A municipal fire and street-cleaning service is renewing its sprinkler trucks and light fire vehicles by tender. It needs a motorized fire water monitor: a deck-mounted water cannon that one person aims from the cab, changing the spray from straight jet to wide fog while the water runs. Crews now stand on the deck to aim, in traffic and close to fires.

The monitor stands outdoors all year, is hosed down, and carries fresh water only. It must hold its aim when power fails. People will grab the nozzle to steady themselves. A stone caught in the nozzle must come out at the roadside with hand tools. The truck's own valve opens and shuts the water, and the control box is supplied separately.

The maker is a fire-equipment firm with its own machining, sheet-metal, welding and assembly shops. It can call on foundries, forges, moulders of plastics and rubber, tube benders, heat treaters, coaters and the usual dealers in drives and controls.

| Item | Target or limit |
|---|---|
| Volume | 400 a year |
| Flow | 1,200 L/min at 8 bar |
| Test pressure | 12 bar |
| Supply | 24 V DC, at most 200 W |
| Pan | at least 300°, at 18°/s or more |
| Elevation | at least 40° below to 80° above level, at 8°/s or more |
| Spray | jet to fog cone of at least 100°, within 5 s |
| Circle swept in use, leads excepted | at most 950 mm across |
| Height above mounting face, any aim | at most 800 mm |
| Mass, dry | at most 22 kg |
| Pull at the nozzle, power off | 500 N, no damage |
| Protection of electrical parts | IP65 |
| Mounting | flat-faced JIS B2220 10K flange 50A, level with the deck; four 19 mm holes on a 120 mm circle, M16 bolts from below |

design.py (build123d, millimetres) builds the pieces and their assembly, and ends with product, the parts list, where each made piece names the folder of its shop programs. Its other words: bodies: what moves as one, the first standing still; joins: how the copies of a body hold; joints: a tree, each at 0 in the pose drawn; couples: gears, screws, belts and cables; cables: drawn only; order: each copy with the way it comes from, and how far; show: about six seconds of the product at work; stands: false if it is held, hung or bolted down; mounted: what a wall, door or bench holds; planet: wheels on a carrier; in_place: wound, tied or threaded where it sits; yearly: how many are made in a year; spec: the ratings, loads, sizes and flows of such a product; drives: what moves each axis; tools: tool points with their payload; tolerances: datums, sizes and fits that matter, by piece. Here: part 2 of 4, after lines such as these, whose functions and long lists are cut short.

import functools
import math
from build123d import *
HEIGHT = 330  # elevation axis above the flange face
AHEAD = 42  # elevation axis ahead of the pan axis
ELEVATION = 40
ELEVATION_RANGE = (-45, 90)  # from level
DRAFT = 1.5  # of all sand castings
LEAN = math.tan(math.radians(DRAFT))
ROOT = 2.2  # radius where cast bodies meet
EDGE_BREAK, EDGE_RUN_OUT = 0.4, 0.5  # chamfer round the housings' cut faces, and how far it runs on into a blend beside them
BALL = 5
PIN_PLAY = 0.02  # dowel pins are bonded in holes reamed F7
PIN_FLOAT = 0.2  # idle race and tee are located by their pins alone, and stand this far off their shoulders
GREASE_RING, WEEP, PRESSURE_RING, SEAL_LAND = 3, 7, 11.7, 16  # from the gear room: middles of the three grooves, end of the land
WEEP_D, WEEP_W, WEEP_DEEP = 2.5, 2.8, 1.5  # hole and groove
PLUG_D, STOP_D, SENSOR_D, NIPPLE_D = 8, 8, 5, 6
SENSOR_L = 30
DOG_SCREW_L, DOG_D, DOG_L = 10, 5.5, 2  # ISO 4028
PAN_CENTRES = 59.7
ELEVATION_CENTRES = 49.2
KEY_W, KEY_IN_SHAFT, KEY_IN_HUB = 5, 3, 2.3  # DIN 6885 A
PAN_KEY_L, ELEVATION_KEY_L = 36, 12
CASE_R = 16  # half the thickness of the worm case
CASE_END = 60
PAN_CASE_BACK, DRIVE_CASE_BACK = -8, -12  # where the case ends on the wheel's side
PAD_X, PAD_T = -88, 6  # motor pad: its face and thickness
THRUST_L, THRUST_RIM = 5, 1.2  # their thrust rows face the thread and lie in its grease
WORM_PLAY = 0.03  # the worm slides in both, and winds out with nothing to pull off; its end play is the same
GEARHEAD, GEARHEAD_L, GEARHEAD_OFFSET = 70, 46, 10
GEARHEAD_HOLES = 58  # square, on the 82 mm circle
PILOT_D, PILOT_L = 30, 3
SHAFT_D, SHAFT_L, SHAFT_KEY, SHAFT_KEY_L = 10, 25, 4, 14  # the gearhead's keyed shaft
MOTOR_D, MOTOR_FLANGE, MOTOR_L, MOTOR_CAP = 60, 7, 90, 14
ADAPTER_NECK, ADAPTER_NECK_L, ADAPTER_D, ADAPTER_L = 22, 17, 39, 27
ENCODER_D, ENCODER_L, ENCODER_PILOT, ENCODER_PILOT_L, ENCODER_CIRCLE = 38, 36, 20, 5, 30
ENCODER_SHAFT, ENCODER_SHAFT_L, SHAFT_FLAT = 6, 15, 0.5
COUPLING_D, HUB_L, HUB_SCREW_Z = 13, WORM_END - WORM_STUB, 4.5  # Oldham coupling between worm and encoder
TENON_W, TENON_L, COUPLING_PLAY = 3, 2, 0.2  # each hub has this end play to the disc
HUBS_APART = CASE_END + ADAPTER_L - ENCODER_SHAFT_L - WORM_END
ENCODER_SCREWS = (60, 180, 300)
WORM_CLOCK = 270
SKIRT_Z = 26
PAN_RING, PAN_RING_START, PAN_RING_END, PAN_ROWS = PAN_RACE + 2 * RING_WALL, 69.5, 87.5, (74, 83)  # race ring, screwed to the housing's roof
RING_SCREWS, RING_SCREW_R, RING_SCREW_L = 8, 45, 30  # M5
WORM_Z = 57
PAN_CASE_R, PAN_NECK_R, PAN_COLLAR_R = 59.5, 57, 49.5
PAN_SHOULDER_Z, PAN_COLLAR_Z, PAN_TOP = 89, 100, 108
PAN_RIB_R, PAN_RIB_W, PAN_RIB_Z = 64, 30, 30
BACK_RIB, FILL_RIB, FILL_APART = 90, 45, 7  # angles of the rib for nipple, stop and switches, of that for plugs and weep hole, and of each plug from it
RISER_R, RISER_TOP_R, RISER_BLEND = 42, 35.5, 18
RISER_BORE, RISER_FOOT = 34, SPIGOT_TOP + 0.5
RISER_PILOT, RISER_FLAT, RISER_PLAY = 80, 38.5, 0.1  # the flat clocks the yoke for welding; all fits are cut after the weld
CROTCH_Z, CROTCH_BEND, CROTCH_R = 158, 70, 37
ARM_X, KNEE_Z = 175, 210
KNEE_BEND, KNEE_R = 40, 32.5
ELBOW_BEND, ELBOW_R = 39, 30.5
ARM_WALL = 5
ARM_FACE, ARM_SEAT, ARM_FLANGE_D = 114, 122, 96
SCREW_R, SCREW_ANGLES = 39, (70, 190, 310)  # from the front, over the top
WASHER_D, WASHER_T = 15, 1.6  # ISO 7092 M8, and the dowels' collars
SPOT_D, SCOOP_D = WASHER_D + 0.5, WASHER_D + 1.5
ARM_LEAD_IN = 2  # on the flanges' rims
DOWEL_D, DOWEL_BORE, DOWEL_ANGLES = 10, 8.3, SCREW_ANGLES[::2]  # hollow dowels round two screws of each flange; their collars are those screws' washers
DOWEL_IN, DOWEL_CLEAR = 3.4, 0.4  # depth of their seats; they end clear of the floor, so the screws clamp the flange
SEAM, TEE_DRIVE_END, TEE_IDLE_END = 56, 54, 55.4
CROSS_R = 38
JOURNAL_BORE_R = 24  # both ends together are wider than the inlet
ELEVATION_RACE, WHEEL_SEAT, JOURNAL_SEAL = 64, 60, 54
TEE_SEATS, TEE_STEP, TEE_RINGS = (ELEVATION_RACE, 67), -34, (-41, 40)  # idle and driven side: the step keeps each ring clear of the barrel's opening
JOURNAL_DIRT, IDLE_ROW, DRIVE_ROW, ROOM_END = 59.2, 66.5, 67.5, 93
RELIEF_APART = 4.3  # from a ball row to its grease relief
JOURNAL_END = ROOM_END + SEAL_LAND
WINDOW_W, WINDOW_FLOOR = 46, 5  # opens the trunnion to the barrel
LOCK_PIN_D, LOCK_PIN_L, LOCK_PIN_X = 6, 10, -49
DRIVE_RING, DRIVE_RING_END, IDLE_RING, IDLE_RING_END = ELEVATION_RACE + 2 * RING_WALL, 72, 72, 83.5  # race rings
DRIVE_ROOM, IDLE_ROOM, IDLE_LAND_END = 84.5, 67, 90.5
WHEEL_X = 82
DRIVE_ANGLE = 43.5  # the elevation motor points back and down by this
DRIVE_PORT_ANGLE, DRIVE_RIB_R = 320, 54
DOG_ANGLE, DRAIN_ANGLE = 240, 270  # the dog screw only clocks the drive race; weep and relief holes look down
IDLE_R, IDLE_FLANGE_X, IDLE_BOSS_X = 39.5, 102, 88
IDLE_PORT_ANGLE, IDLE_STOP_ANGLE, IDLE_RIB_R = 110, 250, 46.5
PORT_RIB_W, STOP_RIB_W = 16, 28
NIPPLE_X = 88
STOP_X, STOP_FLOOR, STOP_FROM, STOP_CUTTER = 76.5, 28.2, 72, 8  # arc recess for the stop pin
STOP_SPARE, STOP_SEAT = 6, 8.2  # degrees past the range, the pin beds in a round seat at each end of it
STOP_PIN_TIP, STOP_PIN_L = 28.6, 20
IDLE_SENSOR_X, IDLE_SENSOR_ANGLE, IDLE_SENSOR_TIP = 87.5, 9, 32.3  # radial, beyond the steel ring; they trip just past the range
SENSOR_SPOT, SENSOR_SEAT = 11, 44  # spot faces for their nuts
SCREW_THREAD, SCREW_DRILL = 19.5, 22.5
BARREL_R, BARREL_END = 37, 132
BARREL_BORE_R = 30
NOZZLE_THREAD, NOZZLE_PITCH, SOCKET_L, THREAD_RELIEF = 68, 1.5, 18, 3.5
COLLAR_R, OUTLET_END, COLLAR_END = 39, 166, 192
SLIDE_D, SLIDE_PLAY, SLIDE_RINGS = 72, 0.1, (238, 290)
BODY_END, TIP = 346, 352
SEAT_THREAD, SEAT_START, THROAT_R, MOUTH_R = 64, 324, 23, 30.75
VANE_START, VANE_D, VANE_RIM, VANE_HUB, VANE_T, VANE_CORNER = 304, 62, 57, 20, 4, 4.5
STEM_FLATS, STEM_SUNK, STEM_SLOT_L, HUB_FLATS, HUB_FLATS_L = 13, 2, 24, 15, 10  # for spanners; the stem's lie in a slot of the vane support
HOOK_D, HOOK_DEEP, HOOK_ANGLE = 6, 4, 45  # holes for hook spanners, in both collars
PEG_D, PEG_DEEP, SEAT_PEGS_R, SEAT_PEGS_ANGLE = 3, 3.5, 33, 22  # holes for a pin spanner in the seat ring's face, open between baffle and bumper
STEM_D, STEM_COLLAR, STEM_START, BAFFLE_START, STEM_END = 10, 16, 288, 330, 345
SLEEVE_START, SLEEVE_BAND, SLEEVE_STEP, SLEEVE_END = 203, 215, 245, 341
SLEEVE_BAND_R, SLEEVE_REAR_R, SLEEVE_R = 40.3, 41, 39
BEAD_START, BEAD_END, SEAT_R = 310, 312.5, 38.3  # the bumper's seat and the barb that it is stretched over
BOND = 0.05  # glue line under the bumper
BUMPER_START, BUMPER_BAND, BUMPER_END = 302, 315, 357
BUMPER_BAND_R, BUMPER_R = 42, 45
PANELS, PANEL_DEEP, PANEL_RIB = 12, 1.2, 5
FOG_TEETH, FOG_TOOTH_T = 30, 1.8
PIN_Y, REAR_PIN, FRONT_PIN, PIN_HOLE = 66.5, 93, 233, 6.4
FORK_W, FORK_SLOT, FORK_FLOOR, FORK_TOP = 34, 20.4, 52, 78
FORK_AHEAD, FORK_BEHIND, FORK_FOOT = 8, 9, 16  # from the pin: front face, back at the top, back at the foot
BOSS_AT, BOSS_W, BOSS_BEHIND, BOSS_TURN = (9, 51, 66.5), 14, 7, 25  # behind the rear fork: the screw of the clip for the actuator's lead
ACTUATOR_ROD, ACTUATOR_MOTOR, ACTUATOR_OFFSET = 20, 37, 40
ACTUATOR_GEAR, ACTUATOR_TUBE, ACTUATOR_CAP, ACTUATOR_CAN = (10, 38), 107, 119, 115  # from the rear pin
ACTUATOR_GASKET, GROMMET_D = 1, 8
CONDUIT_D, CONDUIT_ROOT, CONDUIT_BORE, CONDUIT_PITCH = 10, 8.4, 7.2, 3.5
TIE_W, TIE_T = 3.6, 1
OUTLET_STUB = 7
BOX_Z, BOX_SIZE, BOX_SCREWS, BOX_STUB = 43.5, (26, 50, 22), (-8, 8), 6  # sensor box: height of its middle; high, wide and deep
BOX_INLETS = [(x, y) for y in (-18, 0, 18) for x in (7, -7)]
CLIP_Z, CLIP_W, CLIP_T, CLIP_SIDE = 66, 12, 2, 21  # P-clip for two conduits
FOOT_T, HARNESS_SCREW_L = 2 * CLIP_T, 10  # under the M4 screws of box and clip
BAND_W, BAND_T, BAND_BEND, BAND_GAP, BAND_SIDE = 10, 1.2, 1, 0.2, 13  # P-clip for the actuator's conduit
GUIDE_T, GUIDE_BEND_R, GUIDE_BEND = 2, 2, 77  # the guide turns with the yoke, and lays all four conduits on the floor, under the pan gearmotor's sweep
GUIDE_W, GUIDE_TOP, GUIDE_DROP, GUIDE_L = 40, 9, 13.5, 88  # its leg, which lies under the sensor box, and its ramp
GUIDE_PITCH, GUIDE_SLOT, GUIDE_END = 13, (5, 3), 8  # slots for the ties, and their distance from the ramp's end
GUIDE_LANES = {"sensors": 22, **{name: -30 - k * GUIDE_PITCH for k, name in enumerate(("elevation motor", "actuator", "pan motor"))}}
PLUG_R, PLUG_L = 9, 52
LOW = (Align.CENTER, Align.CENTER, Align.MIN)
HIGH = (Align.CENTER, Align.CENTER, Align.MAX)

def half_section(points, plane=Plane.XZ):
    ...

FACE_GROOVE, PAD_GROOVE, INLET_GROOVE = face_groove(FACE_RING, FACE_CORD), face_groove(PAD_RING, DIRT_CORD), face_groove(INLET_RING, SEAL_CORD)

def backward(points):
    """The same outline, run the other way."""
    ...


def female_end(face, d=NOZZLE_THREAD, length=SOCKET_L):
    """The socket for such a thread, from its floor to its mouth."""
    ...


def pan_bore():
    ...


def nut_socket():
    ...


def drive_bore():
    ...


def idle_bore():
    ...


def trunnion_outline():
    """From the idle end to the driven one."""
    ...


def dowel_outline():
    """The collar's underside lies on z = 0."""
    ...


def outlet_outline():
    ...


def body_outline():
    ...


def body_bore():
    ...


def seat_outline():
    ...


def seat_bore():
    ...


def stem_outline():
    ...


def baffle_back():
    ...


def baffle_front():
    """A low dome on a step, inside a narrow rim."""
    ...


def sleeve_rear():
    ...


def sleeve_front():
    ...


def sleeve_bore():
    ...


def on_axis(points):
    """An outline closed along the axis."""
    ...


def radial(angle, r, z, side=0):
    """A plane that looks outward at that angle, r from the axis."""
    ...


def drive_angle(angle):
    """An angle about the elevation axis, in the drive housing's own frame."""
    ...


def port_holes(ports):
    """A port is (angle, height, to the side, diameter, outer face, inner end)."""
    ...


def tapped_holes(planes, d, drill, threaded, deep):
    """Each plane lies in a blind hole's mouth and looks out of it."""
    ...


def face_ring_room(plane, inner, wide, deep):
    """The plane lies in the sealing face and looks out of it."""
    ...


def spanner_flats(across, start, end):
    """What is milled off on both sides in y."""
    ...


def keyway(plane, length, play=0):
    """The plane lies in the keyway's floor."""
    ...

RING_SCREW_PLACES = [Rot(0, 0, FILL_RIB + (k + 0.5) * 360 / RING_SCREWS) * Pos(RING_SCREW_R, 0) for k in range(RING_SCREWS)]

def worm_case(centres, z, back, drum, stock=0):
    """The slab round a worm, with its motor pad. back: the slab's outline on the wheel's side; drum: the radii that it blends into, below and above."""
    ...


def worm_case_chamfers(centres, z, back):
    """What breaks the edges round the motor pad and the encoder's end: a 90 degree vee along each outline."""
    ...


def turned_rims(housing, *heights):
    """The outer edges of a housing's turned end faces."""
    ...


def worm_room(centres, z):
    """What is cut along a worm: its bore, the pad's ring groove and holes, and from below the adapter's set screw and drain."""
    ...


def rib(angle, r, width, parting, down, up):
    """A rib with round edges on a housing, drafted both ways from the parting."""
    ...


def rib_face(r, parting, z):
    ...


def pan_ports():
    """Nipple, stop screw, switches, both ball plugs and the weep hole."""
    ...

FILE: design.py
def drive_ports():
    """Nipple, ball plug, dog screw, the race's grease relief and the weep hole."""
    rows = [(DRIVE_PORT_ANGLE, NIPPLE_X, NIPPLE_D, DRIVE_RIB_R, DRIVE_ROOM), (DRIVE_PORT_ANGLE, DRIVE_ROW, PLUG_D, DRIVE_RIB_R, DRIVE_RING), (DOG_ANGLE, DRIVE_ROW, PLUG_D, DRIVE_RIB_R, DRIVE_RING),
            (DRAIN_ANGLE, DRIVE_ROW - RELIEF_APART, WEEP_D, DRIVE_R, DRIVE_RING), (DRAIN_ANGLE, ROOM_END + WEEP, WEEP_D, DRIVE_R, JOURNAL_SEAL + WEEP_DEEP)]
    return [(drive_angle(a), z, 0, d, rib_face(r, WHEEL_X, z), bore / 2 - 0.5) for a, z, d, r, bore in rows]


def idle_ports():
    """Nipple, ball plug, switches, the race's grease relief, the weep hole and the stop pin."""
    rows = [(IDLE_PORT_ANGLE, NIPPLE_X, NIPPLE_D, IDLE_ROOM), (IDLE_PORT_ANGLE, IDLE_ROW, PLUG_D, IDLE_RING), *[(IDLE_STOP_ANGLE + s * IDLE_SENSOR_ANGLE, IDLE_SENSOR_X, SENSOR_D, IDLE_ROOM) for s in (-1, 1)],
            (DRAIN_ANGLE, IDLE_ROW - RELIEF_APART, WEEP_D, IDLE_RING), (IDLE_STOP_ANGLE, ROOM_END + WEEP, WEEP_D, JOURNAL_SEAL + WEEP_DEEP), (IDLE_STOP_ANGLE, STOP_X, STOP_D + PIN_PLAY, IDLE_RING)]
    return [(a, z, 0, d, rib_face(IDLE_RIB_R, ARM_FACE, z), bore / 2 - 0.5) for a, z, d, bore in rows]


def on_pan_rib(angle, z):
    """A place on a rib's drafted face."""
    return radial(angle, rib_face(PAN_RIB_R, WORM_Z, z), z).location * Rot(0, math.copysign(DRAFT, z - WORM_Z), 0)


DRIVE_R = ARM_FLANGE_D / 2 + (ARM_FACE - WHEEL_X) * LEAN
GUIDE, CLIP = on_pan_rib(FILL_RIB, BOX_Z), on_pan_rib(BACK_RIB, CLIP_Z)
BOX = GUIDE * Pos(0, 0, GUIDE_T)
HARNESS_SCREWS = [*[GUIDE * Pos(0, y) for y in BOX_SCREWS], CLIP]
HARNESS_TAPPED = (4, 3.3, HARNESS_SCREW_L - FOOT_T + 1.2, HARNESS_SCREW_L - FOOT_T + 2.4)  # thread, drill and their depths
RING_HOLES = [place * Pos(0, 0, PAN_RING_END) * Rot(180, 0, 0) for place in RING_SCREW_PLACES]
RING_TAPPED = (5, 4.2, RING_SCREW_L - PAN_RING_END + PAN_RING_START + 1.3, RING_SCREW_L - PAN_RING_END + PAN_RING_START + 2.6)


def riser_pilot(z, play=0):
    with BuildSketch(Plane.XY.offset(z)) as pilot:
        Circle(RISER_PILOT / 2 + play)
        split(bisect_by=Plane.XZ.offset(-RISER_FLAT - play), keep=Keep.TOP)
        fillet(pilot.vertices().group_by(Axis.Y)[-1], 8)
    return pilot.sketch


def pan_casting(stock=0):
    low, high = SKIRT_Z - stock, PAN_TOP + stock
    with BuildPart() as casting:
        revolve(half_section(on_axis([(PAN_CASE_R - (WORM_Z - low) * LEAN, low), (PAN_CASE_R, WORM_Z), (PAN_CASE_R - (CASE_R - 1) * LEAN, WORM_Z + CASE_R - 1), (PAN_NECK_R, WORM_Z + CASE_R + 4, 7),
                                      (PAN_NECK_R - 0.3, PAN_SHOULDER_Z - 1), (PAN_NECK_R - 1.2, PAN_SHOULDER_Z + 2, -6), (PAN_COLLAR_R + 0.9, PAN_COLLAR_Z - 1), (PAN_COLLAR_R, PAN_COLLAR_Z + 2, 6),
                                      (PAN_COLLAR_R - 0.1, PAN_TOP - 3), (PAN_COLLAR_R - 2, PAN_TOP, -4), *[(PAN_COLLAR_R - 4, high)] * bool(stock)])), Axis.Z)
        add(worm_case(PAN_CENTRES, WORM_Z, [(50, PAN_CASE_BACK), (-50, PAN_CASE_BACK)], (PAN_CASE_R - 0.9, PAN_NECK_R - 0.2), stock))
        for angle, top in ((BACK_RIB, PAN_SHOULDER_Z - 2), (FILL_RIB, PAN_COLLAR_Z)):
            add(rib(angle, PAN_RIB_R, PAN_RIB_W, WORM_Z, WORM_Z - PAN_RIB_Z, top - WORM_Z))
    return casting.part


def make_pan_housing():
    with BuildPart() as housing:
        add(pan_casting())
        chamfer(turned_rims(housing, SKIRT_Z), EDGE_BREAK)
        add(worm_case_chamfers(PAN_CENTRES, WORM_Z, PAN_CASE_BACK), mode=Mode.SUBTRACT)
        revolve(half_section(on_axis(pan_bore())), Axis.Z, mode=Mode.SUBTRACT)
        extrude(riser_pilot(RISER_FOOT, RISER_PLAY), PAN_TOP - RISER_FOOT, mode=Mode.SUBTRACT)
        chamfer(housing.faces().sort_by(Axis.Z)[-1].inner_wires()[0].edges(), 0.5)
        add(worm_room(PAN_CENTRES, WORM_Z), mode=Mode.SUBTRACT)
        add(port_holes(pan_ports()), mode=Mode.SUBTRACT)
        add(tapped_holes(RING_HOLES, *RING_TAPPED), mode=Mode.SUBTRACT)
        add(tapped_holes(HARNESS_SCREWS, *HARNESS_TAPPED), mode=Mode.SUBTRACT)
    return housing.part


def flange_face(turn=lambda angle: angle):
    """What is milled in a housing's outer face: the ring groove, three M8 holes and two seats for dowels."""
    places = lambda angles: [Rot(0, 0, turn(a)) * Pos(SCREW_R, 0, ARM_FACE) for a in angles]
    with BuildPart() as cuts:
        add(face_ring_room(Plane.XY.offset(ARM_FACE), *FACE_GROOVE))
        add(tapped_holes(places(SCREW_ANGLES), 8, 6.8, SCREW_THREAD, SCREW_DRILL))
        with Locations(*places(DOWEL_ANGLES)):
            Cylinder(DOWEL_D / 2, DOWEL_IN, align=HIGH)
    return cuts.part


def drive_casting(stock=0):
    r = DRIVE_R
    with BuildPart() as casting:
        revolve(half_section(on_axis([(r - (WHEEL_X - SEAM + stock) * LEAN, SEAM - stock), (r, WHEEL_X), (ARM_FLANGE_D / 2 - stock * LEAN, ARM_FACE + stock)])), Axis.Z)
        add(worm_case(ELEVATION_CENTRES, WHEEL_X, [(38, DRIVE_CASE_BACK), (-38, DRIVE_CASE_BACK)], (r - 0.9, r - 0.9), stock).clean())
        for angle, up in ((DRIVE_PORT_ANGLE, NIPPLE_X + 8 - WHEEL_X), (DOG_ANGLE, 5)):
            add(rib(drive_angle(angle), DRIVE_RIB_R, PORT_RIB_W, WHEEL_X, WHEEL_X - SEAM - 2, up))
            fillet(casting.edges(Select.NEW), 2)
    return casting.part


def make_drive_housing():
    with BuildPart() as housing:
        add(drive_casting())
        chamfer(turned_rims(housing, SEAM, ARM_FACE), EDGE_BREAK)
        add(worm_case_chamfers(ELEVATION_CENTRES, WHEEL_X, DRIVE_CASE_BACK), mode=Mode.SUBTRACT)
        revolve(half_section(on_axis(nut_socket() + drive_bore())), Axis.Z, mode=Mode.SUBTRACT)
        add(worm_room(ELEVATION_CENTRES, WHEEL_X), mode=Mode.SUBTRACT)
        add(flange_face(drive_angle), mode=Mode.SUBTRACT)
        add(port_holes(drive_ports()), mode=Mode.SUBTRACT)
    return housing.part


def idle_casting(stock=0):
    r, body = ARM_FLANGE_D / 2, IDLE_R + (IDLE_FLANGE_X - SEAM) * LEAN
    with BuildPart() as casting:
        revolve(half_section(on_axis([(IDLE_R - stock * LEAN, SEAM - stock), (body - 3 * LEAN, IDLE_FLANGE_X - 3), (body + 3, IDLE_FLANGE_X, 3), (r - 2.3, IDLE_FLANGE_X),
                                      (r - 0.3, IDLE_FLANGE_X + 2, -2.1), (r + stock * LEAN, ARM_FACE + stock)])), Axis.Z)
        add(rib(IDLE_PORT_ANGLE, IDLE_RIB_R, PORT_RIB_W, ARM_FACE, ARM_FACE - SEAM - 3, 0))
        fillet(casting.edges(Select.NEW), 2)
        add(rib(IDLE_STOP_ANGLE, IDLE_RIB_R, STOP_RIB_W, ARM_FACE, ARM_FACE - STOP_X + 8, 0))
        for angle in SCREW_ANGLES:
            with BuildPart(mode=Mode.PRIVATE) as boss:
                with Locations(Rot(0, 0, angle) * Pos(SCREW_R, 0, IDLE_BOSS_X)):
                    Cone(7.5, 7.5 + 20 * LEAN, 20, align=LOW)
                fillet(boss.edges().group_by(Axis.Z)[0], 2.5)
            add(boss.part)
    return casting.part


def sensor_spots():
    return [(angle, z, 0, SENSOR_SPOT, face + 1, SENSOR_SEAT) for angle, z, _, _, face, _ in idle_ports()[2:4]]


def make_idle_housing():
    with BuildPart() as housing:
        add(idle_casting())
        chamfer(turned_rims(housing, SEAM, ARM_FACE), EDGE_BREAK)
        revolve(half_section(on_axis(idle_bore())), Axis.Z, mode=Mode.SUBTRACT)
        add(flange_face(), mode=Mode.SUBTRACT)
        add(port_holes(idle_ports()), mode=Mode.SUBTRACT)
        add(port_holes(sensor_spots()), mode=Mode.SUBTRACT)
    return housing.part


# ---- Yoke
def screw_place(angle):
    """y and z of an arm flange's screw."""
    return -AHEAD - SCREW_R * math.cos(math.radians(angle)), HEIGHT + SCREW_R * math.sin(math.radians(angle))


def screw_seats(angles, x=ARM_SEAT):
    """On the driven side, then on the idle one."""
    return [Plane((side * x, *screw_place(a)), z_dir=(side, 0, 0)).location for side in (1, -1) for a in angles]


def bend(a, corner, b, radius):
    """Start, end, axis and angle of the bend that rounds a corner of the centre line."""
    u, v = (corner - a).normalized(), (b - corner).normalized()
    half = math.radians(u.get_angle(v)) / 2
    reach = radius * math.tan(half)
    return corner - u * reach, corner + v * reach, Axis(corner + (v - u).normalized() * radius / math.cos(half), u.cross(v)), u.get_angle(v)


def disc(at, way, r):
    return Face(Wire.make_circle(r, Plane(at, x_dir=Vector(0, 1, 0) - way * way.Y, z_dir=way)))


@functools.cache
def heart(wall=0, end=ARM_FACE):
    """Both arms as one solid; with wall, the waterway in them."""
    crotch, knee, elbow, mouth = Vector(0, 0, CROTCH_Z), Vector(ARM_X, 0, KNEE_Z), Vector(ARM_X, -AHEAD, HEIGHT), Vector(end, -AHEAD, HEIGHT)
    _, branch, axis, angle = bend(Vector(-ARM_X, 0, KNEE_Z), crotch, knee, CROTCH_BEND)
    knee_in, knee_out, knee_axis, knee_angle = bend(crotch, knee, elbow, KNEE_BEND)
    elbow_in, elbow_out, elbow_axis, elbow_angle = bend(knee, elbow, mouth, ELBOW_BEND)
    out, up, inward = (knee - crotch).normalized(), (elbow - knee).normalized(), Vector(-1, 0, 0)
    with BuildPart() as arm:
        loft([disc(branch, out, CROTCH_R - wall), disc(knee_in, out, KNEE_R - wall)], ruled=True)
        revolve(disc(knee_in, out, KNEE_R - wall), knee_axis, knee_angle)
        loft([disc(knee_out, up, KNEE_R - wall), disc(elbow_in, up, ELBOW_R - wall)], ruled=True)
        revolve(disc(elbow_in, up, ELBOW_R - wall), elbow_axis, elbow_angle)
        extrude(disc(elbow_out, inward, ELBOW_R - wall), elbow_out.X - end)
    with BuildPart() as both:
        add(arm.part)
        mirror(arm.part, Plane.YZ)
        revolve(disc(branch, out, CROTCH_R - wall), axis.reverse(), angle)
    return both.part


@functools.cache
def heart_on_riser(wall, end, foot):
    """The arms, blended into the riser; with wall, the waterway in them."""
    r = RISER_BORE if wall else RISER_R
    with BuildPart() as body:
        revolve(half_section(on_axis([(r, foot), (r, PAN_TOP + 1), (RISER_TOP_R - wall, CROTCH_Z)]), Plane.YZ), Axis.Z)
        add(heart(wall, end))
        seam = [e for e in body.edges() if e.geom_type == GeomType.BSPLINE and (e @ 0.5).Z < CROTCH_Z and abs((e @ 0.5).X) < RISER_R]
        fillet(seam, RISER_BLEND)
    return body.part


@functools.cache
def yoke_casting(stock=0):
    rim, root = ARM_FLANGE_D / 2, ELBOW_R + 3
    flange = [(0, ARM_FACE - stock), (rim - ARM_LEAD_IN - 2 * stock, ARM_FACE - stock), (rim, ARM_FACE + ARM_LEAD_IN / 2), (rim, ARM_SEAT),
              (rim - 1.5, ARM_SEAT + 1.5, -1.6), (root, ARM_SEAT + 2), (ELBOW_R - 0.1, ARM_SEAT + 5.5, 3.6), (0, ARM_SEAT + 5.5)]
    with BuildPart() as yoke:
        add(heart_on_riser(0, ARM_SEAT, RISER_FOOT - stock))
        for side in (-1, 1):
            revolve(half_section(flange, Plane((0, -AHEAD, HEIGHT), (0, 0, 1), (0, side, 0))), Axis((0, -AHEAD, HEIGHT), (1, 0, 0)))
        with Locations(*screw_seats(SCREW_ANGLES[1:], ARM_SEAT + 8)):  # scoops for the key
            Cylinder(SCOOP_D / 2, ARM_X, align=LOW, mode=Mode.SUBTRACT)
    return yoke.part


@functools.cache
def yoke_waterway(past=1):
    with BuildPart() as room:
        add(heart_on_riser(ARM_WALL, ARM_FACE - past, RISER_FOOT - past))
        with Locations(*screw_seats(SCREW_ANGLES[1:], ARM_SEAT + 8)):  # keeps the wall behind the scoops
            Cylinder(SCOOP_D / 2 + ARM_WALL, ARM_X, align=LOW, mode=Mode.SUBTRACT)
    return room.part


def make_yoke():
    with BuildPart() as yoke:
        add(yoke_casting())
        add(yoke_waterway(), mode=Mode.SUBTRACT)
        with BuildSketch(Plane.XY.offset(RISER_FOOT)):
            Circle(RISER_R + 1)
            add(riser_pilot(0), mode=Mode.SUBTRACT)
        extrude(amount=PAN_TOP - RISER_FOOT + 0.5, mode=Mode.SUBTRACT)
        with Locations(*screw_seats(SCREW_ANGLES)):
            Cylinder(SPOT_D / 2, 8, align=LOW, mode=Mode.SUBTRACT)
            Cylinder(4.5, ARM_SEAT - ARM_FACE, align=HIGH, mode=Mode.SUBTRACT)
        with Locations(*screw_seats(DOWEL_ANGLES)):
            Cylinder(DOWEL_D / 2, ARM_SEAT - ARM_FACE, align=HIGH, mode=Mode.SUBTRACT)
    return yoke.part


def make_flange_dowel():
    outline = dowel_outline()
    with BuildPart() as dowel:
        revolve(half_section([(DOWEL_BORE / 2, outline[0][1]), *outline, (DOWEL_BORE / 2, WASHER_T)]), Axis.Z)
    return dowel.part


# ---- Conduit guide: its leg lies on z = 0, with x upward
GUIDE_HINGE = Axis((-GUIDE_DROP, 0, GUIDE_T + GUIDE_BEND_R), (0, 1, 0))
GUIDE_RAMP = Pos(GUIDE_HINGE.position) * Rot(0, GUIDE_BEND, 0) * Pos(0, 0, -GUIDE_T - GUIDE_BEND_R)


def guide_leg():
    with BuildSketch() as leg:
        with Locations((GUIDE_TOP, 0)):
            Rectangle(GUIDE_TOP + GUIDE_DROP, GUIDE_W, align=(Align.MAX, Align.CENTER))
        fillet(leg.vertices().group_by(Axis.X)[-1], 4)
        with Locations(*[(0, y) for y in BOX_SCREWS]):
            Circle(2.25, mode=Mode.SUBTRACT)
    return leg.sketch


def guide_ramp():
    """From the bend toward -x; each conduit has a slot on either side."""
    slots = sorted({lane + side * GUIDE_PITCH / 2 for lane in GUIDE_LANES.values() for side in (-1, 1)})
    left, right, neck, wide = slots[0] - 6, slots[-1] + 6, GUIDE_W / 2, 2.5 * GUIDE_END - GUIDE_L
    with BuildSketch() as ramp:
        Polygon((0, neck), (-8, neck), (wide, right), (-GUIDE_L, right), (-GUIDE_L, left), (wide, left), (-8, -neck), (0, -neck), align=None)
        fillet([v for v in ramp.vertices() if v.X < 0], 5)
        with Locations(*[(GUIDE_END - GUIDE_L, y) for y in slots]):
            RectangleRounded(*GUIDE_SLOT, 0.6, mode=Mode.SUBTRACT)
    return ramp.sketch


def make_conduit_guide():
    with BuildPart() as guide:
        extrude(guide_leg(), GUIDE_T, dir=(0, 0, 1))
        revolve(guide.faces().sort_by(Axis.X)[0], GUIDE_HINGE, GUIDE_BEND)
        extrude(GUIDE_RAMP * guide_ramp(), GUIDE_T, dir=Plane(GUIDE_RAMP).z_dir)
    return guide.part


# ---- Tee and nozzle: z runs along the barrel, y toward the actuator
def fork_half(y):
    return FORK_W / 2 + (PIN_Y - y) * LEAN


def fork(pin):
    """A drafted block for one of the actuator's eyes, before it is slotted."""
    with BuildPart() as block:
        for y, behind in ((BARREL_BORE_R, FORK_FOOT), (FORK_TOP, FORK_BEHIND)):
            ahead = FORK_AHEAD + (FORK_TOP - y) * LEAN
            with BuildSketch(Plane.XZ.offset(-y)):
                with Locations((0, pin + (ahead - behind) / 2)):
                    RectangleRounded(2 * fork_half(y), ahead + behind, 2)
        loft(ruled=True)
        fillet(block.edges().group_by(Axis.Y)[-1], 1.5)
    return block.part


def fork_cuts(pin):
    with BuildPart() as cuts:
        with Locations((0, FORK_FLOOR, pin)):
            Box(FORK_SLOT, FORK_TOP, 2 * FORK_FOOT, align=(Align.CENTER, Align.MIN, Align.CENTER))
        with Locations(Plane.YZ.shift_origin((0, PIN_Y, pin))):
            Cylinder(PIN_HOLE / 2, 2 * FORK_W)
    return cuts.part


def along_x(side):
    """The plane of an outline that is turned about the x axis, toward that side."""
    return Plane((0, 0, 0), (0, 0, -1), (0, -side, 0))


BOSS = Plane(BOSS_AT, Vector(-1, 0, 0).rotate(Axis.Y, BOSS_TURN), (0, 1, 0)).location
BAND_FOOT = 2 * BAND_T + BAND_GAP
BOSS_TAPPED = (4, 3.3, HARNESS_SCREW_L - BAND_FOOT + 1.2, HARNESS_SCREW_L - BAND_FOOT + 2.4)


def clip_boss():
    x, y, z = BOSS_AT
    with BuildPart() as boss:
        with BuildSketch(Plane.XZ.offset(-y)):
            with Locations((x, z - BOSS_BEHIND)):
                RectangleRounded(BOSS_W, REAR_PIN - z, 4, align=(Align.CENTER, Align.MIN))
        extrude(amount=y - BARREL_BORE_R, taper=-DRAFT)
        fillet(boss.edges().group_by(Axis.Y)[-1], 1)
    return boss.part


def tee_body(crossbar, end=BARREL_END):
    """Crossbar, barrel, fork and the clip's boss."""
    with BuildPart() as tee:
        revolve(half_section(on_axis(crossbar), along_x(1)), Axis.X)
        Cylinder(BARREL_R, end, align=LOW)
        fillet(tee.edges(Select.NEW), ROOT)
        add(fork(REAR_PIN))
        fillet(tee.edges(Select.NEW), ROOT)
        add(clip_boss())
        fillet(tee.edges(Select.NEW), ROOT)
    return tee.part


def tee_bore():
    (small, large), step = (d / 2 for d in TEE_SEATS), TEE_STEP - PIN_FLOAT
    return [(small, -TEE_IDLE_END), (small, step - 1.6), (small + 0.6, step), (large, step), (large, TEE_DRIVE_END - 1.6), (large + 0.6, TEE_DRIVE_END)]


LOCK_PIN = Plane((LOCK_PIN_X, 0, LOCK_PIN_L - CROSS_R), (1, 0, 0), (0, 0, -1))  # at its inner end
ELEVATION_KEY = Plane((WHEEL_X + 1, 0, KEY_IN_SHAFT - WHEEL_SEAT / 2), (1, 0, 0), (0, 0, -1))


def make_tee():
    with BuildPart() as tee:
        add(tee_body([(CROSS_R, -TEE_IDLE_END), (CROSS_R, TEE_DRIVE_END)]))
        revolve(half_section(on_axis(tee_bore()), along_x(1)), Axis.X, mode=Mode.SUBTRACT)
        revolve(half_section(on_axis([(BARREL_BORE_R, 0), (BARREL_BORE_R, BARREL_END - SOCKET_L), *female_end(BARREL_END)])), Axis.Z, mode=Mode.SUBTRACT)
        add(fork_cuts(REAR_PIN), mode=Mode.SUBTRACT)
        add(tapped_holes([BOSS], *BOSS_TAPPED), mode=Mode.SUBTRACT)
        with Locations(LOCK_PIN):
            Cylinder((LOCK_PIN_D + PIN_PLAY) / 2, CROSS_R, align=LOW, mode=Mode.SUBTRACT)
    return tee.part


STOP_ENDS = (IDLE_STOP_ANGLE - ELEVATION_RANGE[1] - STOP_SPARE, IDLE_STOP_ANGLE - ELEVATION_RANGE[0] + STOP_SPARE)  # from the barrel, over its top
STOP_ARC = (STOP_ENDS[0] + 3, STOP_ENDS[1] - 3)
STOP_SEATS = [Plane(Vector(-STOP_X, 0, STOP_FLOOR).rotate(Axis.X, -a), (1, 0, 0), Vector(0, 0, 1).rotate(Axis.X, -a)) for a in STOP_ENDS]


def make_trunnion():
    with BuildLine() as stop_arc:
        CenterArc((0, 0), STOP_FLOOR + STOP_CUTTER / 2, STOP_ARC[0], STOP_ARC[1] - STOP_ARC[0])
    with BuildPart() as trunnion:
        revolve(half_section([(JOURNAL_BORE_R, -JOURNAL_END), *trunnion_outline(), (JOURNAL_BORE_R, JOURNAL_END)], along_x(1)), Axis.X)
        with BuildSketch(Plane.XY.offset(WINDOW_FLOOR)):
            SlotOverall(2 * BARREL_BORE_R, WINDOW_W)
        extrude(amount=CROSS_R, mode=Mode.SUBTRACT)
        add(keyway(ELEVATION_KEY, ELEVATION_KEY_L), mode=Mode.SUBTRACT)
        with BuildSketch(Plane((-STOP_FROM, 0, 0), (0, 0, 1), (-1, 0, 0))):
            SlotArc(stop_arc.edge(), STOP_CUTTER)
        extrude(amount=IDLE_LAND_END - STOP_FROM, mode=Mode.SUBTRACT)
        with Locations(*STOP_SEATS):
            Cylinder(STOP_SEAT / 2, CROSS_R, align=LOW, mode=Mode.SUBTRACT)
            Cone(0, STOP_SEAT / 2, STOP_SEAT / 2 / math.tan(math.radians(59)), align=HIGH, mode=Mode.SUBTRACT)  # the drill's point
        with Locations(LOCK_PIN.offset(-0.2)):
            Cylinder(LOCK_PIN_D / 2 + 0.05, CROSS_R, align=LOW, mode=Mode.SUBTRACT)
    return trunnion.part


OUTLET_HOOK, BODY_HOOK = ((HOOK_ANGLE, z, 0, HOOK_D, COLLAR_R, COLLAR_R - HOOK_DEEP) for z in ((BARREL_END + OUTLET_END - SOCKET_L + 2) / 2, (OUTLET_END + COLLAR_END) / 2))
SEAT_PEGS = [Rot(0, 0, SEAT_PEGS_ANGLE + turn) * Pos(SEAT_PEGS_R, 0, TIP) for turn in (0, 180)]

def make_outlet_adapter():
    with BuildPart() as adapter:
        outside = outlet_outline()
        revolve(half_section([(BARREL_BORE_R, outside[0][1]), *outside, *backward(female_end(OUTLET_END)), (BARREL_BORE_R, OUTLET_END - SOCKET_L)]), Axis.Z)
        add(port_holes([OUTLET_HOOK]), mode=Mode.SUBTRACT)
    return adapter.part


def make_nozzle_body():
    with BuildPart() as body:
        outside = body_outline()
        revolve(half_section([(BARREL_BORE_R, outside[0][1]), *outside, *backward(body_bore())]), Axis.Z)
        add(port_holes([BODY_HOOK]), mode=Mode.SUBTRACT)
    return body.part


def make_seat_ring():
    """Greased and tightened to 25 N m. It unscrews from the front, with the sleeve back and all else in place, brings baffle, stem and vane support out with it, and frees a stone."""
    with BuildPart() as seat:
        revolve(half_section(seat_outline() + backward(seat_bore())), Axis.Z)
        with Locations(*SEAT_PEGS):
            Cylinder(PEG_D / 2, PEG_DEEP, align=HIGH, mode=Mode.SUBTRACT)
    return seat.part


def vane_windows():
    with BuildSketch() as windows:
        Circle(VANE_RIM / 2)
        Circle(VANE_HUB / 2, mode=Mode.SUBTRACT)
        with PolarLocations(VANE_RIM / 2, 3, 90):
            Rectangle(VANE_RIM, VANE_T, mode=Mode.SUBTRACT)
        fillet(windows.vertices(), VANE_CORNER)
    return windows.sketch


def make_vane_support():
    with BuildPart() as support:
        with Locations((0, 0, VANE_START)):
            Cylinder(VANE_D / 2 - 0.05, SEAT_START - VANE_START, align=LOW)
        chamfer(support.edges().filter_by(GeomType.CIRCLE), 0.4)
        Hole(STEM_D / 2 + 0.1, 2 * TIP)
        extrude(vane_windows(), TIP, dir=(0, 0, 1), mode=Mode.SUBTRACT)
        with BuildSketch(Plane.XY.offset(SEAT_START)):
            SlotOverall(STEM_SLOT_L, STEM_FLATS + 0.2)
        extrude(amount=-STEM_SUNK, mode=Mode.SUBTRACT)
    return support.part


def make_stem():
    with BuildPart() as stem:
        revolve(half_section(on_axis(stem_outline())), Axis.Z)
        add(spanner_flats(STEM_FLATS, SEAT_START - STEM_SUNK, BAFFLE_START), mode=Mode.SUBTRACT)
    return stem.part


BAFFLE_THREAD, BAFFLE_DRILL = 18, 21


def make_baffle():
    with BuildPart() as baffle:
        revolve(half_section([(0, BAFFLE_START), *baffle_back(), *baffle_front()]), Axis.Z)
        with Locations((0, 0, BAFFLE_START)):
            Cylinder(STEM_D / 2, BAFFLE_THREAD, align=LOW, mode=Mode.SUBTRACT)
            Cylinder(4.25, BAFFLE_DRILL, align=LOW, mode=Mode.SUBTRACT)
        add(spanner_flats(HUB_FLATS, BAFFLE_START, BAFFLE_START + HUB_FLATS_L), mode=Mode.SUBTRACT)
    return baffle.part


def sleeve_body(outline):
    with BuildPart() as body:
        revolve(half_section(on_axis(outline)), Axis.Z)
        add(fork(FRONT_PIN))
        fillet(body.edges(Select.NEW), ROOT)
    return body.part


def make_pattern_sleeve():
    with BuildPart() as sleeve:
        add(sleeve_body([*sleeve_rear(), (SLEEVE_REAR_R, SLEEVE_BAND), (SLEEVE_REAR_R, SLEEVE_STEP), *sleeve_front()]))
        revolve(half_section(on_axis(sleeve_bore())), Axis.Z, mode=Mode.SUBTRACT)
        add(fork_cuts(FRONT_PIN), mode=Mode.SUBTRACT)
    return sleeve.part


LIP_R, LIP_END = SLIDE_D / 2 + 0.4, SLEEVE_END + 3


def bumper_bore():
    return [*[(r + BOND, z) for r, z in sleeve_front()[2:-1]], (SEAT_R + BOND, SLEEVE_END), (LIP_R, SLEEVE_END), (LIP_R, LIP_END)]


def make_bumper():
    """Drawn back, it lets the sheet pass as a 120 degree cone; its teeth break the sheet from 3 to 8 mm of stroke; from 16 mm the sleeve gathers it into a jet."""
    outside = [(BUMPER_BAND_R - 1, BUMPER_START), (BUMPER_BAND_R, BUMPER_START + 1), (BUMPER_BAND_R, BUMPER_BAND), (BUMPER_R, BUMPER_BAND + 2), (BUMPER_R, BUMPER_END - 0.6), (BUMPER_R - 0.6, BUMPER_END), (BUMPER_R - 1.5, BUMPER_END)]
    low, high, floor = BUMPER_BAND + 5, BUMPER_END - 7, BUMPER_R - PANEL_DEEP
    with BuildPart() as panels:
        revolve(half_section([(BUMPER_R + 1, low - 1), (floor, low + 1), (floor, high - 1), (BUMPER_R + 1, high + 1)]), Axis.Z)
        with BuildSketch():
            with PolarLocations(BUMPER_R, PANELS):  # ribs, with flanks that leave the mould
                Polygon(*[(r, side * (PANEL_RIB / 2 - r)) for r, side in ((-2, -1), (1.5, -1), (1.5, 1), (-2, 1))], align=None)
        extrude(amount=BUMPER_END, mode=Mode.SUBTRACT)
    with BuildPart() as tooth:
        extrude(half_section([(LIP_R + 0.5, LIP_END - 1), (BUMPER_R - 1, LIP_END + 5), (BUMPER_R - 1, BUMPER_END - 0.8), (LIP_R + 1.5, BUMPER_END - 2)]), FOG_TOOTH_T / 2, both=True)
    with BuildPart() as bumper:
        revolve(half_section(outside + backward(bumper_bore())), Axis.Z)
        add(panels.part, mode=Mode.SUBTRACT)
        with PolarLocations(0, FOG_TEETH):
            add(tooth.part)
    return bumper.part


# ---- Bought: gearmotor; origin on the mounting face at the output shaft, which points to +z
def gearhead_square(z):
    with BuildSketch(Plane.XY.offset(z)) as square:
        with Locations((0, GEARHEAD_OFFSET)):
            RectangleRounded(GEARHEAD, GEARHEAD, 3)
            with GridLocations(GEARHEAD_HOLES, GEARHEAD_HOLES, 2, 2):
                Circle(2.75, mode=Mode.SUBTRACT)
    return square.sketch


def make_gearhead():
    with BuildPart() as gearhead:
        extrude(gearhead_square(0), -GEARHEAD_L)
        Cylinder(PILOT_D / 2 - 0.02, PILOT_L, align=LOW)
        Cylinder(SHAFT_D / 2 + 0.02, 30, mode=Mode.SUBTRACT)
        with Locations((0, 0, -15)):
            Cylinder(8.05, 5.1, mode=Mode.SUBTRACT)
    return gearhead.part


def make_gearhead_shaft():
    with BuildPart() as shaft:
        with Locations((0, 0, -15)):
            Cylinder(SHAFT_D / 2 - 0.01, SHAFT_L + 15, align=LOW)
            Cylinder(8, 5)
        chamfer(shaft.edges().group_by(Axis.Z)[-1], 0.5)
        with BuildSketch(radial(0, 0, SHAFT_L - 3 - SHAFT_KEY_L / 2)):
            SlotOverall(SHAFT_KEY_L, SHAFT_KEY - 0.02)
        extrude(amount=SHAFT_D / 2 + 1.5)
    return shaft.part


MOTOR_BACK = -GEARHEAD_L - MOTOR_FLANGE - MOTOR_L


def make_motor_flange():
    with BuildPart() as flange:
        extrude(gearhead_square(-GEARHEAD_L), -MOTOR_FLANGE)
        with Locations((0, GEARHEAD_OFFSET, -GEARHEAD_L - MOTOR_FLANGE)):
            Cylinder(MOTOR_D / 2 + 2.5, 4, align=HIGH)
    return flange.part


def make_motor_can():
    with BuildPart() as can:
        with Locations((0, GEARHEAD_OFFSET, MOTOR_BACK)):
            Cylinder(MOTOR_D / 2, MOTOR_L - 4, align=LOW)
    return can.part


MOTOR_OUTLET = radial(150, MOTOR_D / 2 + 2, MOTOR_BACK - MOTOR_CAP / 2).location
ENCODER_OUTLET = radial(180, ENCODER_D / 2 + 3, ENCODER_L - 8).location
ACTUATOR_OUTLET = Pos(0, ACTUATOR_OFFSET) * radial(145, 25, ACTUATOR_GEAR[0] + 7).location


def make_motor_cap():
    end = MOTOR_BACK - MOTOR_CAP
    with BuildPart() as cap:
        with Locations((0, 0, end)):
            Cylinder(MOTOR_D / 2 + 0.5, MOTOR_CAP, align=LOW)
            fillet(cap.edges().group_by(Axis.Z)[0], 1)
            Cone(16, 17, 2.5, align=HIGH)
            with PolarLocations(25, 2):  # tie screws, in notches of the rim
                Cylinder(4.5, 8, mode=Mode.SUBTRACT)
                Box(9, 9, 8, align=(Align.MIN, Align.CENTER, Align.CENTER), mode=Mode.SUBTRACT)
                with Locations((0, 0, 1)):
                    Cylinder(3.3, 3, align=LOW)
                    Box(4, 0.8, 2, mode=Mode.SUBTRACT)
        with Locations(MOTOR_OUTLET):
            Cylinder(4, 4, align=HIGH)
    return cap.part


# ---- Bought: encoder, 38 mm servo face; origin on that face, the shaft points to -z
def make_encoder():
    with BuildPart() as encoder:
        Cylinder(ENCODER_D / 2, ENCODER_L, align=LOW)
        fillet(encoder.edges().group_by(Axis.Z)[-1], 2)
        Cylinder(ENCODER_PILOT / 2, ENCODER_PILOT_L, align=HIGH)
        with Locations(ENCODER_OUTLET):
            Cylinder(4, 7, align=HIGH)
        with Locations(*[Rot(0, 0, a) * Pos(ENCODER_CIRCLE / 2, 0) for a in ENCODER_SCREWS]):
            Cylinder(1.5, 8, align=LOW, mode=Mode.SUBTRACT)
        Cylinder(ENCODER_SHAFT / 2 + 0.02, 20, mode=Mode.SUBTRACT)
        with Locations((0, 0, 10)):
            Cylinder(5.05, 4.1, mode=Mode.SUBTRACT)
    return encoder.part


def make_encoder_shaft():
    with BuildPart() as shaft:
        with Locations((0, 0, 10)):
            Cylinder(ENCODER_SHAFT / 2 - 0.01, ENCODER_SHAFT_L + 10, align=HIGH)
            Cylinder(5, 4)
        chamfer(shaft.edges().group_by(Axis.Z)[0], 0.4)
        with Locations(radial(0, ENCODER_SHAFT / 2 - SHAFT_FLAT, -ENCODER_SHAFT_L)):
            Box(2 * HUB_L, ENCODER_SHAFT, 1, align=LOW, mode=Mode.SUBTRACT)
    return shaft.part


def make_coupling_hub():
    """Its tenon points to +z and lies along y."""
    with BuildPart() as hub:
        Cylinder(COUPLING_D / 2, HUB_L + TENON_L, align=LOW)
        chamfer(hub.edges().group_by(Axis.Z)[0], 0.4)
        with Locations(*[(side * (COUPLING_D + TENON_W) / 2, 0, HUB_L) for side in (-1, 1)]):
            Box(COUPLING_D, COUPLING_D, TENON_L, align=LOW, mode=Mode.SUBTRACT)
        Hole(ENCODER_SHAFT / 2)
        with Locations(radial(0, 0, HUB_SCREW_Z)):
            Cylinder(1.5, COUPLING_D, align=LOW, mode=Mode.SUBTRACT)
    return hub.part


def make_coupling_disc():
    thick = HUBS_APART - 2 * COUPLING_PLAY
    with BuildPart() as disc:
        Cylinder(COUPLING_D / 2, thick)
        with Locations(Pos(0, 0, -thick / 2), Pos(0, 0, thick / 2) * Rot(0, 0, 90)):
            Box(TENON_W, COUPLING_D, 2 * TENON_L, mode=Mode.SUBTRACT)
    return disc.part


# ---- Bought: linear actuator; origin at the rear pin, the rod points to +z, the motor lies at +y
def actuator_profile(z, grow=0):
    with BuildSketch(Plane.XY.offset(z)) as profile:
        Polygon((-13 - grow, -23.5 - grow), (13 + grow, -23.5 - grow), (18 + grow, 14 + grow), (-18 - grow, 14 + grow), align=None)
        fillet(profile.vertices().group_by(Axis.Y)[-1], 11)
        fillet(profile.vertices().group_by(Axis.Y)[0], 5)
    return profile.sketch


def make_actuator_gear_case():
    start, end = ACTUATOR_GEAR
    with BuildPart() as case:
        with BuildSketch(Plane.XY.offset(start)) as outline:
            Polygon((-14, -24.5), (14, -24.5), (20.5, 14), (20.5, ACTUATOR_OFFSET + 20.5), (-20.5, ACTUATOR_OFFSET + 20.5), (-20.5, 14), align=None)
            fillet(outline.vertices().group_by(Axis.Y)[-1], 19)
            fillet(outline.vertices().group_by(Axis.Y)[0], 6)
        extrude(amount=end - start)
        fillet(case.edges().group_by(Axis.Z)[0], 3)
        with BuildSketch(Plane.XY.offset(start + 12)):  # the case's joint
            add(outline.sketch_local)
            offset(amount=-0.5, mode=Mode.SUBTRACT)
        extrude(amount=0.6, mode=Mode.SUBTRACT)
        with Locations(*[(s * 16.5, 18, end) for s in (-1, 1)]):  # screw bosses
            Cylinder(3.6, 14, align=LOW)
        with Locations((0, -14, start + 13)):  # a ledge on each cheek
            Box(34.6, 12, 7, align=LOW)
        Box(ACTUATOR_ROD, 16, start, align=LOW)
        with Locations(Plane.YZ):
            Cylinder(8, ACTUATOR_ROD)
            Cylinder(PIN_HOLE / 2, ACTUATOR_ROD, mode=Mode.SUBTRACT)
        with BuildSketch(Plane.XY.offset(end)):  # collar round the motor's foot
            with Locations((0, ACTUATOR_OFFSET)):
                Circle(ACTUATOR_MOTOR / 2 + 1.6)
                Circle(ACTUATOR_MOTOR / 2 + 0.4, mode=Mode.SUBTRACT)
        extrude(amount=2.5)
        with Locations(ACTUATOR_OUTLET):
            Cylinder(GROMMET_D / 2, 7, align=HIGH, mode=Mode.SUBTRACT)
    return case.part


def make_actuator_grommet():
    """The conduit is pushed onto its stub."""
    r, stub = GROMMET_D / 2, CONDUIT_BORE / 2 + 0.05
    with BuildPart() as grommet:
        revolve(half_section(on_axis([(r, -7), (r, -3.8), (r + 2.5, -3.8), (r + 2.5, -2.6), (r, -1.5), (r, 0), (stub, 0), (stub, OUTLET_STUB)])), Axis.Z)
    return grommet.part


def make_actuator_gasket():
    with BuildPart() as gasket:
        extrude(actuator_profile(ACTUATOR_GEAR[1], 0.3), ACTUATOR_GASKET)
        Cylinder(ACTUATOR_ROD / 2 + 0.5, 2 * ACTUATOR_TUBE, mode=Mode.SUBTRACT)
    return gasket.part


def make_actuator_tube():
    start = ACTUATOR_GEAR[1] + ACTUATOR_GASKET
    with BuildPart() as tube:
        extrude(actuator_profile(start), ACTUATOR_TUBE - start)
        Cylinder(ACTUATOR_ROD / 2 + 0.05, 2 * ACTUATOR_TUBE, mode=Mode.SUBTRACT)
    return tube.part


def make_actuator_cap():
    with BuildPart() as cap:
        extrude(actuator_profile(ACTUATOR_TUBE, 0.5), ACTUATOR_CAP - ACTUATOR_TUBE)
        fillet(cap.edges().group_by(Axis.Z)[-1], 2)
        Cylinder(ACTUATOR_ROD / 2 + 0.05, 2 * ACTUATOR_CAP, mode=Mode.SUBTRACT)
    return cap.part


def make_actuator_motor():
    with BuildPart() as motor:
        with Locations((0, ACTUATOR_OFFSET, ACTUATOR_CAN)):
            Cylinder(ACTUATOR_MOTOR / 2, ACTUATOR_CAN - ACTUATOR_GEAR[1], align=HIGH)
            fillet(motor.edges().group_by(Axis.Z)[-1], 1.2)
            Cone(6.5, 5.5, 4, align=LOW)
            with Locations((0, 14.5), (0, -14.5)):
                Cylinder(2.8, 2, align=LOW)
                with Locations((0, 0, 2)):
                    Box(3.4, 0.7, 2, mode=Mode.SUBTRACT)
                    Box(0.7, 3.4, 2, mode=Mode.SUBTRACT)
        with BuildSketch(Plane.XY.offset(ACTUATOR_CAN - 4)):  # the end shield's joint
            with Locations((0, ACTUATOR_OFFSET)):
                Circle(ACTUATOR_MOTOR)
                Circle(ACTUATOR_MOTOR / 2 - 0.4, mode=Mode.SUBTRACT)
        extrude(amount=0.6, mode=Mode.SUBTRACT)
    return motor.part


def make_actuator_rod():
    pin = FRONT_PIN - REAR_PIN
    with BuildPart() as rod:
        with Locations((0, 0, ACTUATOR_GEAR[1])):
            Cylinder(ACTUATOR_ROD / 2, pin + 10 - ACTUATOR_GEAR[1], align=LOW)
        chamfer(rod.edges().group_by(Axis.Z)[-1], 1)
        with Locations(Plane.YZ.shift_origin((0, 0, pin))):
            Cylinder(PIN_HOLE / 2, ACTUATOR_ROD, mode=Mode.SUBTRACT)
    return rod.part


# ---- Bought: standard parts
def hexagon(across, z=0):
    with BuildSketch(Plane.XY.offset(z)) as outline:
        RegularPolygon(across / 2, 6, major_radius=False)
    return outline.sketch


def make_socket_screw(d, length, head, key):
    with BuildPart() as screw:
        revolve(half_section(on_axis([(0.42 * d, -length), (d / 2, 0.08 * d - length), (d / 2, 0), (head / 2, 0), (head / 2, 0.9 * d), (head / 2 - 0.1 * d, d)])), Axis.Z)
        extrude(hexagon(key, d), -0.55 * d, mode=Mode.SUBTRACT)
    return screw.part


def make_set_screw(d, length):
    with BuildPart() as screw:
        revolve(half_section(on_axis([(0.42 * d, -length), (d / 2, 0.08 * d - length), (d / 2, 0)])), Axis.Z)
        extrude(hexagon(d / 2), -0.39 * min(length, 2 * d), mode=Mode.SUBTRACT)
    return screw.part


def make_nut(d, across, high, nylon=0):
    r = across / 2
    with BuildPart() as nut:
        extrude(hexagon(across), high)
        revolve(half_section(on_axis([(r, 0), (1.2 * r, 0.12 * r), (1.2 * r, high - 0.12 * r), (r, high)])), Axis.Z, mode=Mode.INTERSECT)
        if nylon:
            with Locations((0, 0, high)):
                Cone(0.94 * r, 0.8 * r, nylon, align=LOW)
        if d:
            Hole(d / 2)
    return nut.part


def make_hexagon_bolt(d, length, across, high):
    with BuildPart() as bolt:
        add(make_nut(0, across, high))
        revolve(half_section(on_axis([(0.4 * d, -length), (d / 2, 0.1 * d - length), (d / 2, 0)])), Axis.Z)
    return bolt.part


def make_ring(bore, outside, thick):
    with BuildPart() as ring:
        Cylinder(outside / 2, thick, align=LOW)
        Hole(bore / 2)
    return ring.part


def make_needle_ring(bore, outside, wide):
    """Of a needle roller and thrust ball bearing, whose thrust washer faces z = 0."""
    r, rim = outside / 2, outside / 2 - THRUST_RIM
    with BuildPart() as ring:
        revolve(half_section([(rim, 0.3), (r - 0.3, 0.3), (r, 0.6), (r, wide - 0.3), (r - 0.3, wide), (bore / 2, wide), (bore / 2, THRUST_L), (rim, THRUST_L)]), Axis.Z)
    return ring.part


def make_thrust_washer(bore, outside, wide):
    return make_ring(bore, outside - 2 * THRUST_RIM - 0.1, THRUST_L - WORM_PLAY / 2)


def make_o_ring(bore, cord):
    with BuildPart() as ring:
        Torus((bore + cord) / 2, cord / 2)
    return ring.part


def make_shaft_seal(shaft, bore, wide):
    """Its open side, at +z, faces the grease; lip and rubber case are drawn a little into their seats."""
    r, high = shaft / 2 - 0.1, (bore - shaft) / 2 + 0.15
    section = [(0.93, 0), (1, 0.1), (1, 1), (0.76, 1), (0.72, 0.28), (0.42, 0.28), (0.45, 0.9), (0.28, 0.95), (0, 0.72), (0.27, 0.28), (0.3, 0)]
    with BuildPart() as seal:
        revolve(half_section([(r + a * high, b * wide) for a, b in section]), Axis.Z)
    return seal.part


def make_ball():
    with BuildPart() as ball:
        Sphere(BALL / 2)
    return ball.part


def make_dog_screw():
    """The dog's end lies on z = 0."""
    with BuildPart() as screw:
        revolve(half_section(on_axis([(DOG_D / 2, 0), (DOG_D / 2, DOG_L), (PLUG_D / 2 - 0.6, DOG_L), (PLUG_D / 2, DOG_L + 0.6), (PLUG_D / 2, DOG_SCREW_L)])), Axis.Z)
        extrude(hexagon(PLUG_D / 2, DOG_SCREW_L), -4, mode=Mode.SUBTRACT)
    return screw.part


def make_stop_pin():
    r, lead = STOP_D / 2, 1.6
    with BuildPart() as pin:
        revolve(half_section(on_axis([(r - lead * math.tan(math.radians(15)), 0), (r, lead), (r, STOP_PIN_L)])), Axis.Z)
        fillet(pin.edges().sort_by(Axis.Z)[-1], 0.64)
    return pin.part


def make_lock_pin():
    with BuildPart() as pin:
        Cylinder(LOCK_PIN_D / 2, LOCK_PIN_L, align=LOW)
        chamfer(pin.edges().filter_by(GeomType.CIRCLE), 0.6)
    return pin.part


def make_key(length):
    return keyway(Plane.XY, length, 0.02)  # h9


def make_grease_nipple():
    with BuildPart() as nipple:
        revolve(half_section([(1.25, -5.5), (2.4, -5.5), (3, -4.9), (3, 3), (2.45, 4.4), (2.45, 5.8), (3.25, 6.8), (3.25, 7.9), (1.6, 10.5), (1, 10.5), (1, 10), (0, 10), (0, 3), (1.25, 3)]), Axis.Z)
        add(make_nut(NIPPLE_D, 7, 3))
    return nipple.part


def make_limit_switch():
    """Threaded inductive switch; it senses at z = 0."""
    with BuildPart() as switch:
        Cylinder(SENSOR_D / 2, SENSOR_L, align=LOW)
        chamfer(switch.edges().filter_by(GeomType.CIRCLE), 0.4)
    return switch.part


def make_conduit(path, bare, taped=0):
    """Corrugated conduit, bent along its lead; bare: the length of lead that it leaves free at the outlet; taped: the length that is wrapped smooth."""
    def sections(stations):
        across = Vector(1, 1, 1)
        for at, d in stations:
            along = path % (at / path.length)
            across = (across - along * across.dot(along)).normalized()
            yield Face(Wire.make_circle(d / 2, Plane(path @ (at / path.length), across, along)))

    starts = [bare + k * CONDUIT_PITCH for k in range(int((path.length - bare - 0.5) / CONDUIT_PITCH) + 1)]
    ridge, tape = ((0, CONDUIT_ROOT), (0.25, CONDUIT_D), (0.75, CONDUIT_D)), ((0, CONDUIT_D + 0.6),)
    wave = [(at + share * CONDUIT_PITCH, d) for at in starts[:-1] for share, d in (tape if at < taped else ridge)]
    with BuildPart() as conduit:
        loft(list(sections([*wave, (starts[-1], CONDUIT_ROOT)])), ruled=True, clean=False)
        loft(list(sections([(at, CONDUIT_BORE) for at in (bare - 0.4, *starts[1:-1], starts[-1] + 0.4)])), ruled=True, clean=False, mode=Mode.SUBTRACT)
    return conduit.part


def make_cable_tie(r, apart):
    """Drawn round something of that radius at the origin and a conduit on +x."""
    small = CONDUIT_D / 2 + 0.1
    lean = math.asin((r - small) / apart)
    with BuildPart() as tie:
        for grow, mode in ((TIE_T, Mode.ADD), (0, Mode.SUBTRACT)):
            with BuildSketch():
                corners = [(x + (at + grow) * math.sin(lean), (at + grow) * math.cos(lean)) for x, at in ((apart, small), (0, r))]
                Polygon(*corners, *[(x, -y) for x, y in corners[::-1]], align=None)
                Circle(r + grow)
                with Locations((apart, 0)):
                    Circle(small + grow)
            extrude(amount=TIE_W / 2, both=True, mode=mode)
        with Locations((apart + small + 0.3, 0)):  # the head
            Box(4.3, 6.4, 6.2, align=(Align.MIN, Align.CENTER, Align.CENTER))
    return tie.part


def make_guide_tie():
    """Drawn round a conduit at the origin, and through two slots of the guide on -x."""
    r = CONDUIT_D / 2 + 0.1
    with BuildPart() as tie:
        for grow, mode in ((TIE_T, Mode.ADD), (0, Mode.SUBTRACT)):
            with BuildSketch() as loop:
                Rectangle(r + GUIDE_T + 0.05 + grow, 2 * (r + grow), align=(Align.MAX, Align.CENTER))
                fillet(loop.vertices().group_by(Axis.X)[0], grow + 0.1)
                Circle(r + grow)
            extrude(amount=TIE_W / 2, both=True, mode=mode)
        with Locations((r + 0.3, 0)):  # the head
            Box(4.3, 6.4, 6.2, align=(Align.MIN, Align.CENTER, Align.CENTER))
    return tie.part


def make_barrel_clip():
    """Its lower leg lies on z = 0, with the screw at the origin; the conduit runs along y."""
    r, bend, end = (CONDUIT_D + BAND_T) / 2, BAND_BEND + BAND_T / 2, BAND_W / 2
    middle, upper = r + BAND_T / 2, BAND_FOOT - BAND_T / 2
    fall = math.degrees(math.asin((middle - upper - bend) / (r + bend)))
    heel = (r + bend) * math.cos(math.radians(fall)) - BAND_SIDE
    with BuildPart() as clip:
        with BuildLine(Plane.XZ) as path:
            Line((end, BAND_T / 2), (-BAND_SIDE, BAND_T / 2))
            CenterArc((-BAND_SIDE, middle), r, -90, -270 - fall)
            CenterArc((heel, upper + bend), bend, 180 - fall, 90 + fall)
            Line((heel, upper), (end, upper))
        with BuildSketch(Plane((end, 0, BAND_T / 2), (0, 1, 0), (-1, 0, 0))):
            Rectangle(BAND_W, BAND_T)
        sweep(path=path.line)
        Hole(2.2)
        fillet(clip.edges().filter_by(Axis.Z).group_by(Axis.X)[-1], 0.4 * BAND_W)
    return clip.part


def make_conduit_clip():
    """Its doubled foot lies on z = 0, with the screw at the origin."""
    with BuildPart() as clip:
        with BuildSketch(Plane.YZ):
            with Locations((-CLIP_W / 2, 0)):
                Rectangle(CLIP_SIDE + CLIP_W / 2, FOOT_T, align=Align.MIN)
            with Locations((CLIP_SIDE, CONDUIT_D + CLIP_T)):
                Circle(CONDUIT_D + CLIP_T)
                Circle(CONDUIT_D, mode=Mode.SUBTRACT)
        extrude(amount=CLIP_W / 2, both=True)
        Hole(2.25)
    return clip.part


BOX_OUTLET = Pos(7 - BOX_SIZE[0] / 2, BOX_SIZE[1] / 2 + 5, BOX_SIZE[2] + BOX_STUB)


def make_sensor_box():
    """Six sensor leads come in through glands in its lid; one 12-core lead leaves through the gland on its end."""
    with BuildPart() as box:
        Box(*BOX_SIZE, align=LOW)
        fillet(box.edges().filter_by(Axis.Z), 3)
        with Locations(*[(*inlet, BOX_SIZE[2]) for inlet in BOX_INLETS]):
            Cylinder(3.5, BOX_STUB, align=LOW)
        with Locations(BOX_OUTLET):
            Cylinder(7, BOX_SIZE[2], align=HIGH)
        with Locations(*[(0, y, BOX_SIZE[2]) for y in BOX_SCREWS]):
            CounterBoreHole(2.25, 4, BOX_SIZE[2] - FOOT_T)
    return box.part


def make_plug(contacts, contact_d):
    """The lead enters at z = 0; a keyway runs down the nose."""
    nut, nose = PLUG_L - 18, PLUG_L - 6
    with BuildPart() as plug:
        revolve(half_section(on_axis([(6, 0), (7.5, 12), (7.5, nut), (PLUG_R, nut), (PLUG_R, nose), (6, nose), (6, PLUG_L - 0.5), (5.5, PLUG_L)])), Axis.Z)
        with Locations((0, 0, PLUG_L)):
            with PolarLocations(3.3, contacts):
                Cylinder(contact_d / 2, 8, align=HIGH, mode=Mode.SUBTRACT)
            with Locations((0, 6)):
                Box(1.8, 2, PLUG_L - nose, align=HIGH, mode=Mode.SUBTRACT)
        with Locations((0, 0, nose)), PolarLocations(PLUG_R + 0.4, 12, 15):  # the ring's grip
            Cylinder(1, nose - nut, align=HIGH, mode=Mode.SUBTRACT)
    return plug.part


# ---- Places
ELEVATION_AT = Vector(0, -AHEAD, HEIGHT)
BARREL = Pos(ELEVATION_AT) * Rot(90 - ELEVATION, 0, 0)
DRIVE = Plane(ELEVATION_AT, Vector(0, -1, 0).rotate(Axis.X, -DRIVE_ANGLE), (1, 0, 0)).location
IDLE = Plane(ELEVATION_AT, (0, -1, 0), (-1, 0, 0)).location
PAN = Location()
RIGHT, LEFT = (BARREL * Plane((0, 0, 0), (0, 0, -1), (side, 0, 0)).location for side in (1, -1))  # the trunnion's two ends
WORMS = [PAN * Pos(0, -PAN_CENTRES, WORM_Z) * Rot(0, 90, 0), DRIVE * Pos(0, -ELEVATION_CENTRES, WHEEL_X) * Rot(0, 90, 0)]
TURNED = [worm * Rot(0, 0, WORM_CLOCK) for worm in WORMS]
MOTORS = [worm * Pos(0, 0, PAD_X) for worm in WORMS]
CAPS = [motor * Pos(0, GEARHEAD_OFFSET) * Rot(0, 0, turn) for motor, turn in zip(MOTORS, (0, 180))]
ADAPTERS = [worm * Pos(0, 0, CASE_END) for worm in WORMS]
ENCODERS = [adapter * Pos(0, 0, ADAPTER_L) for adapter in ADAPTERS]
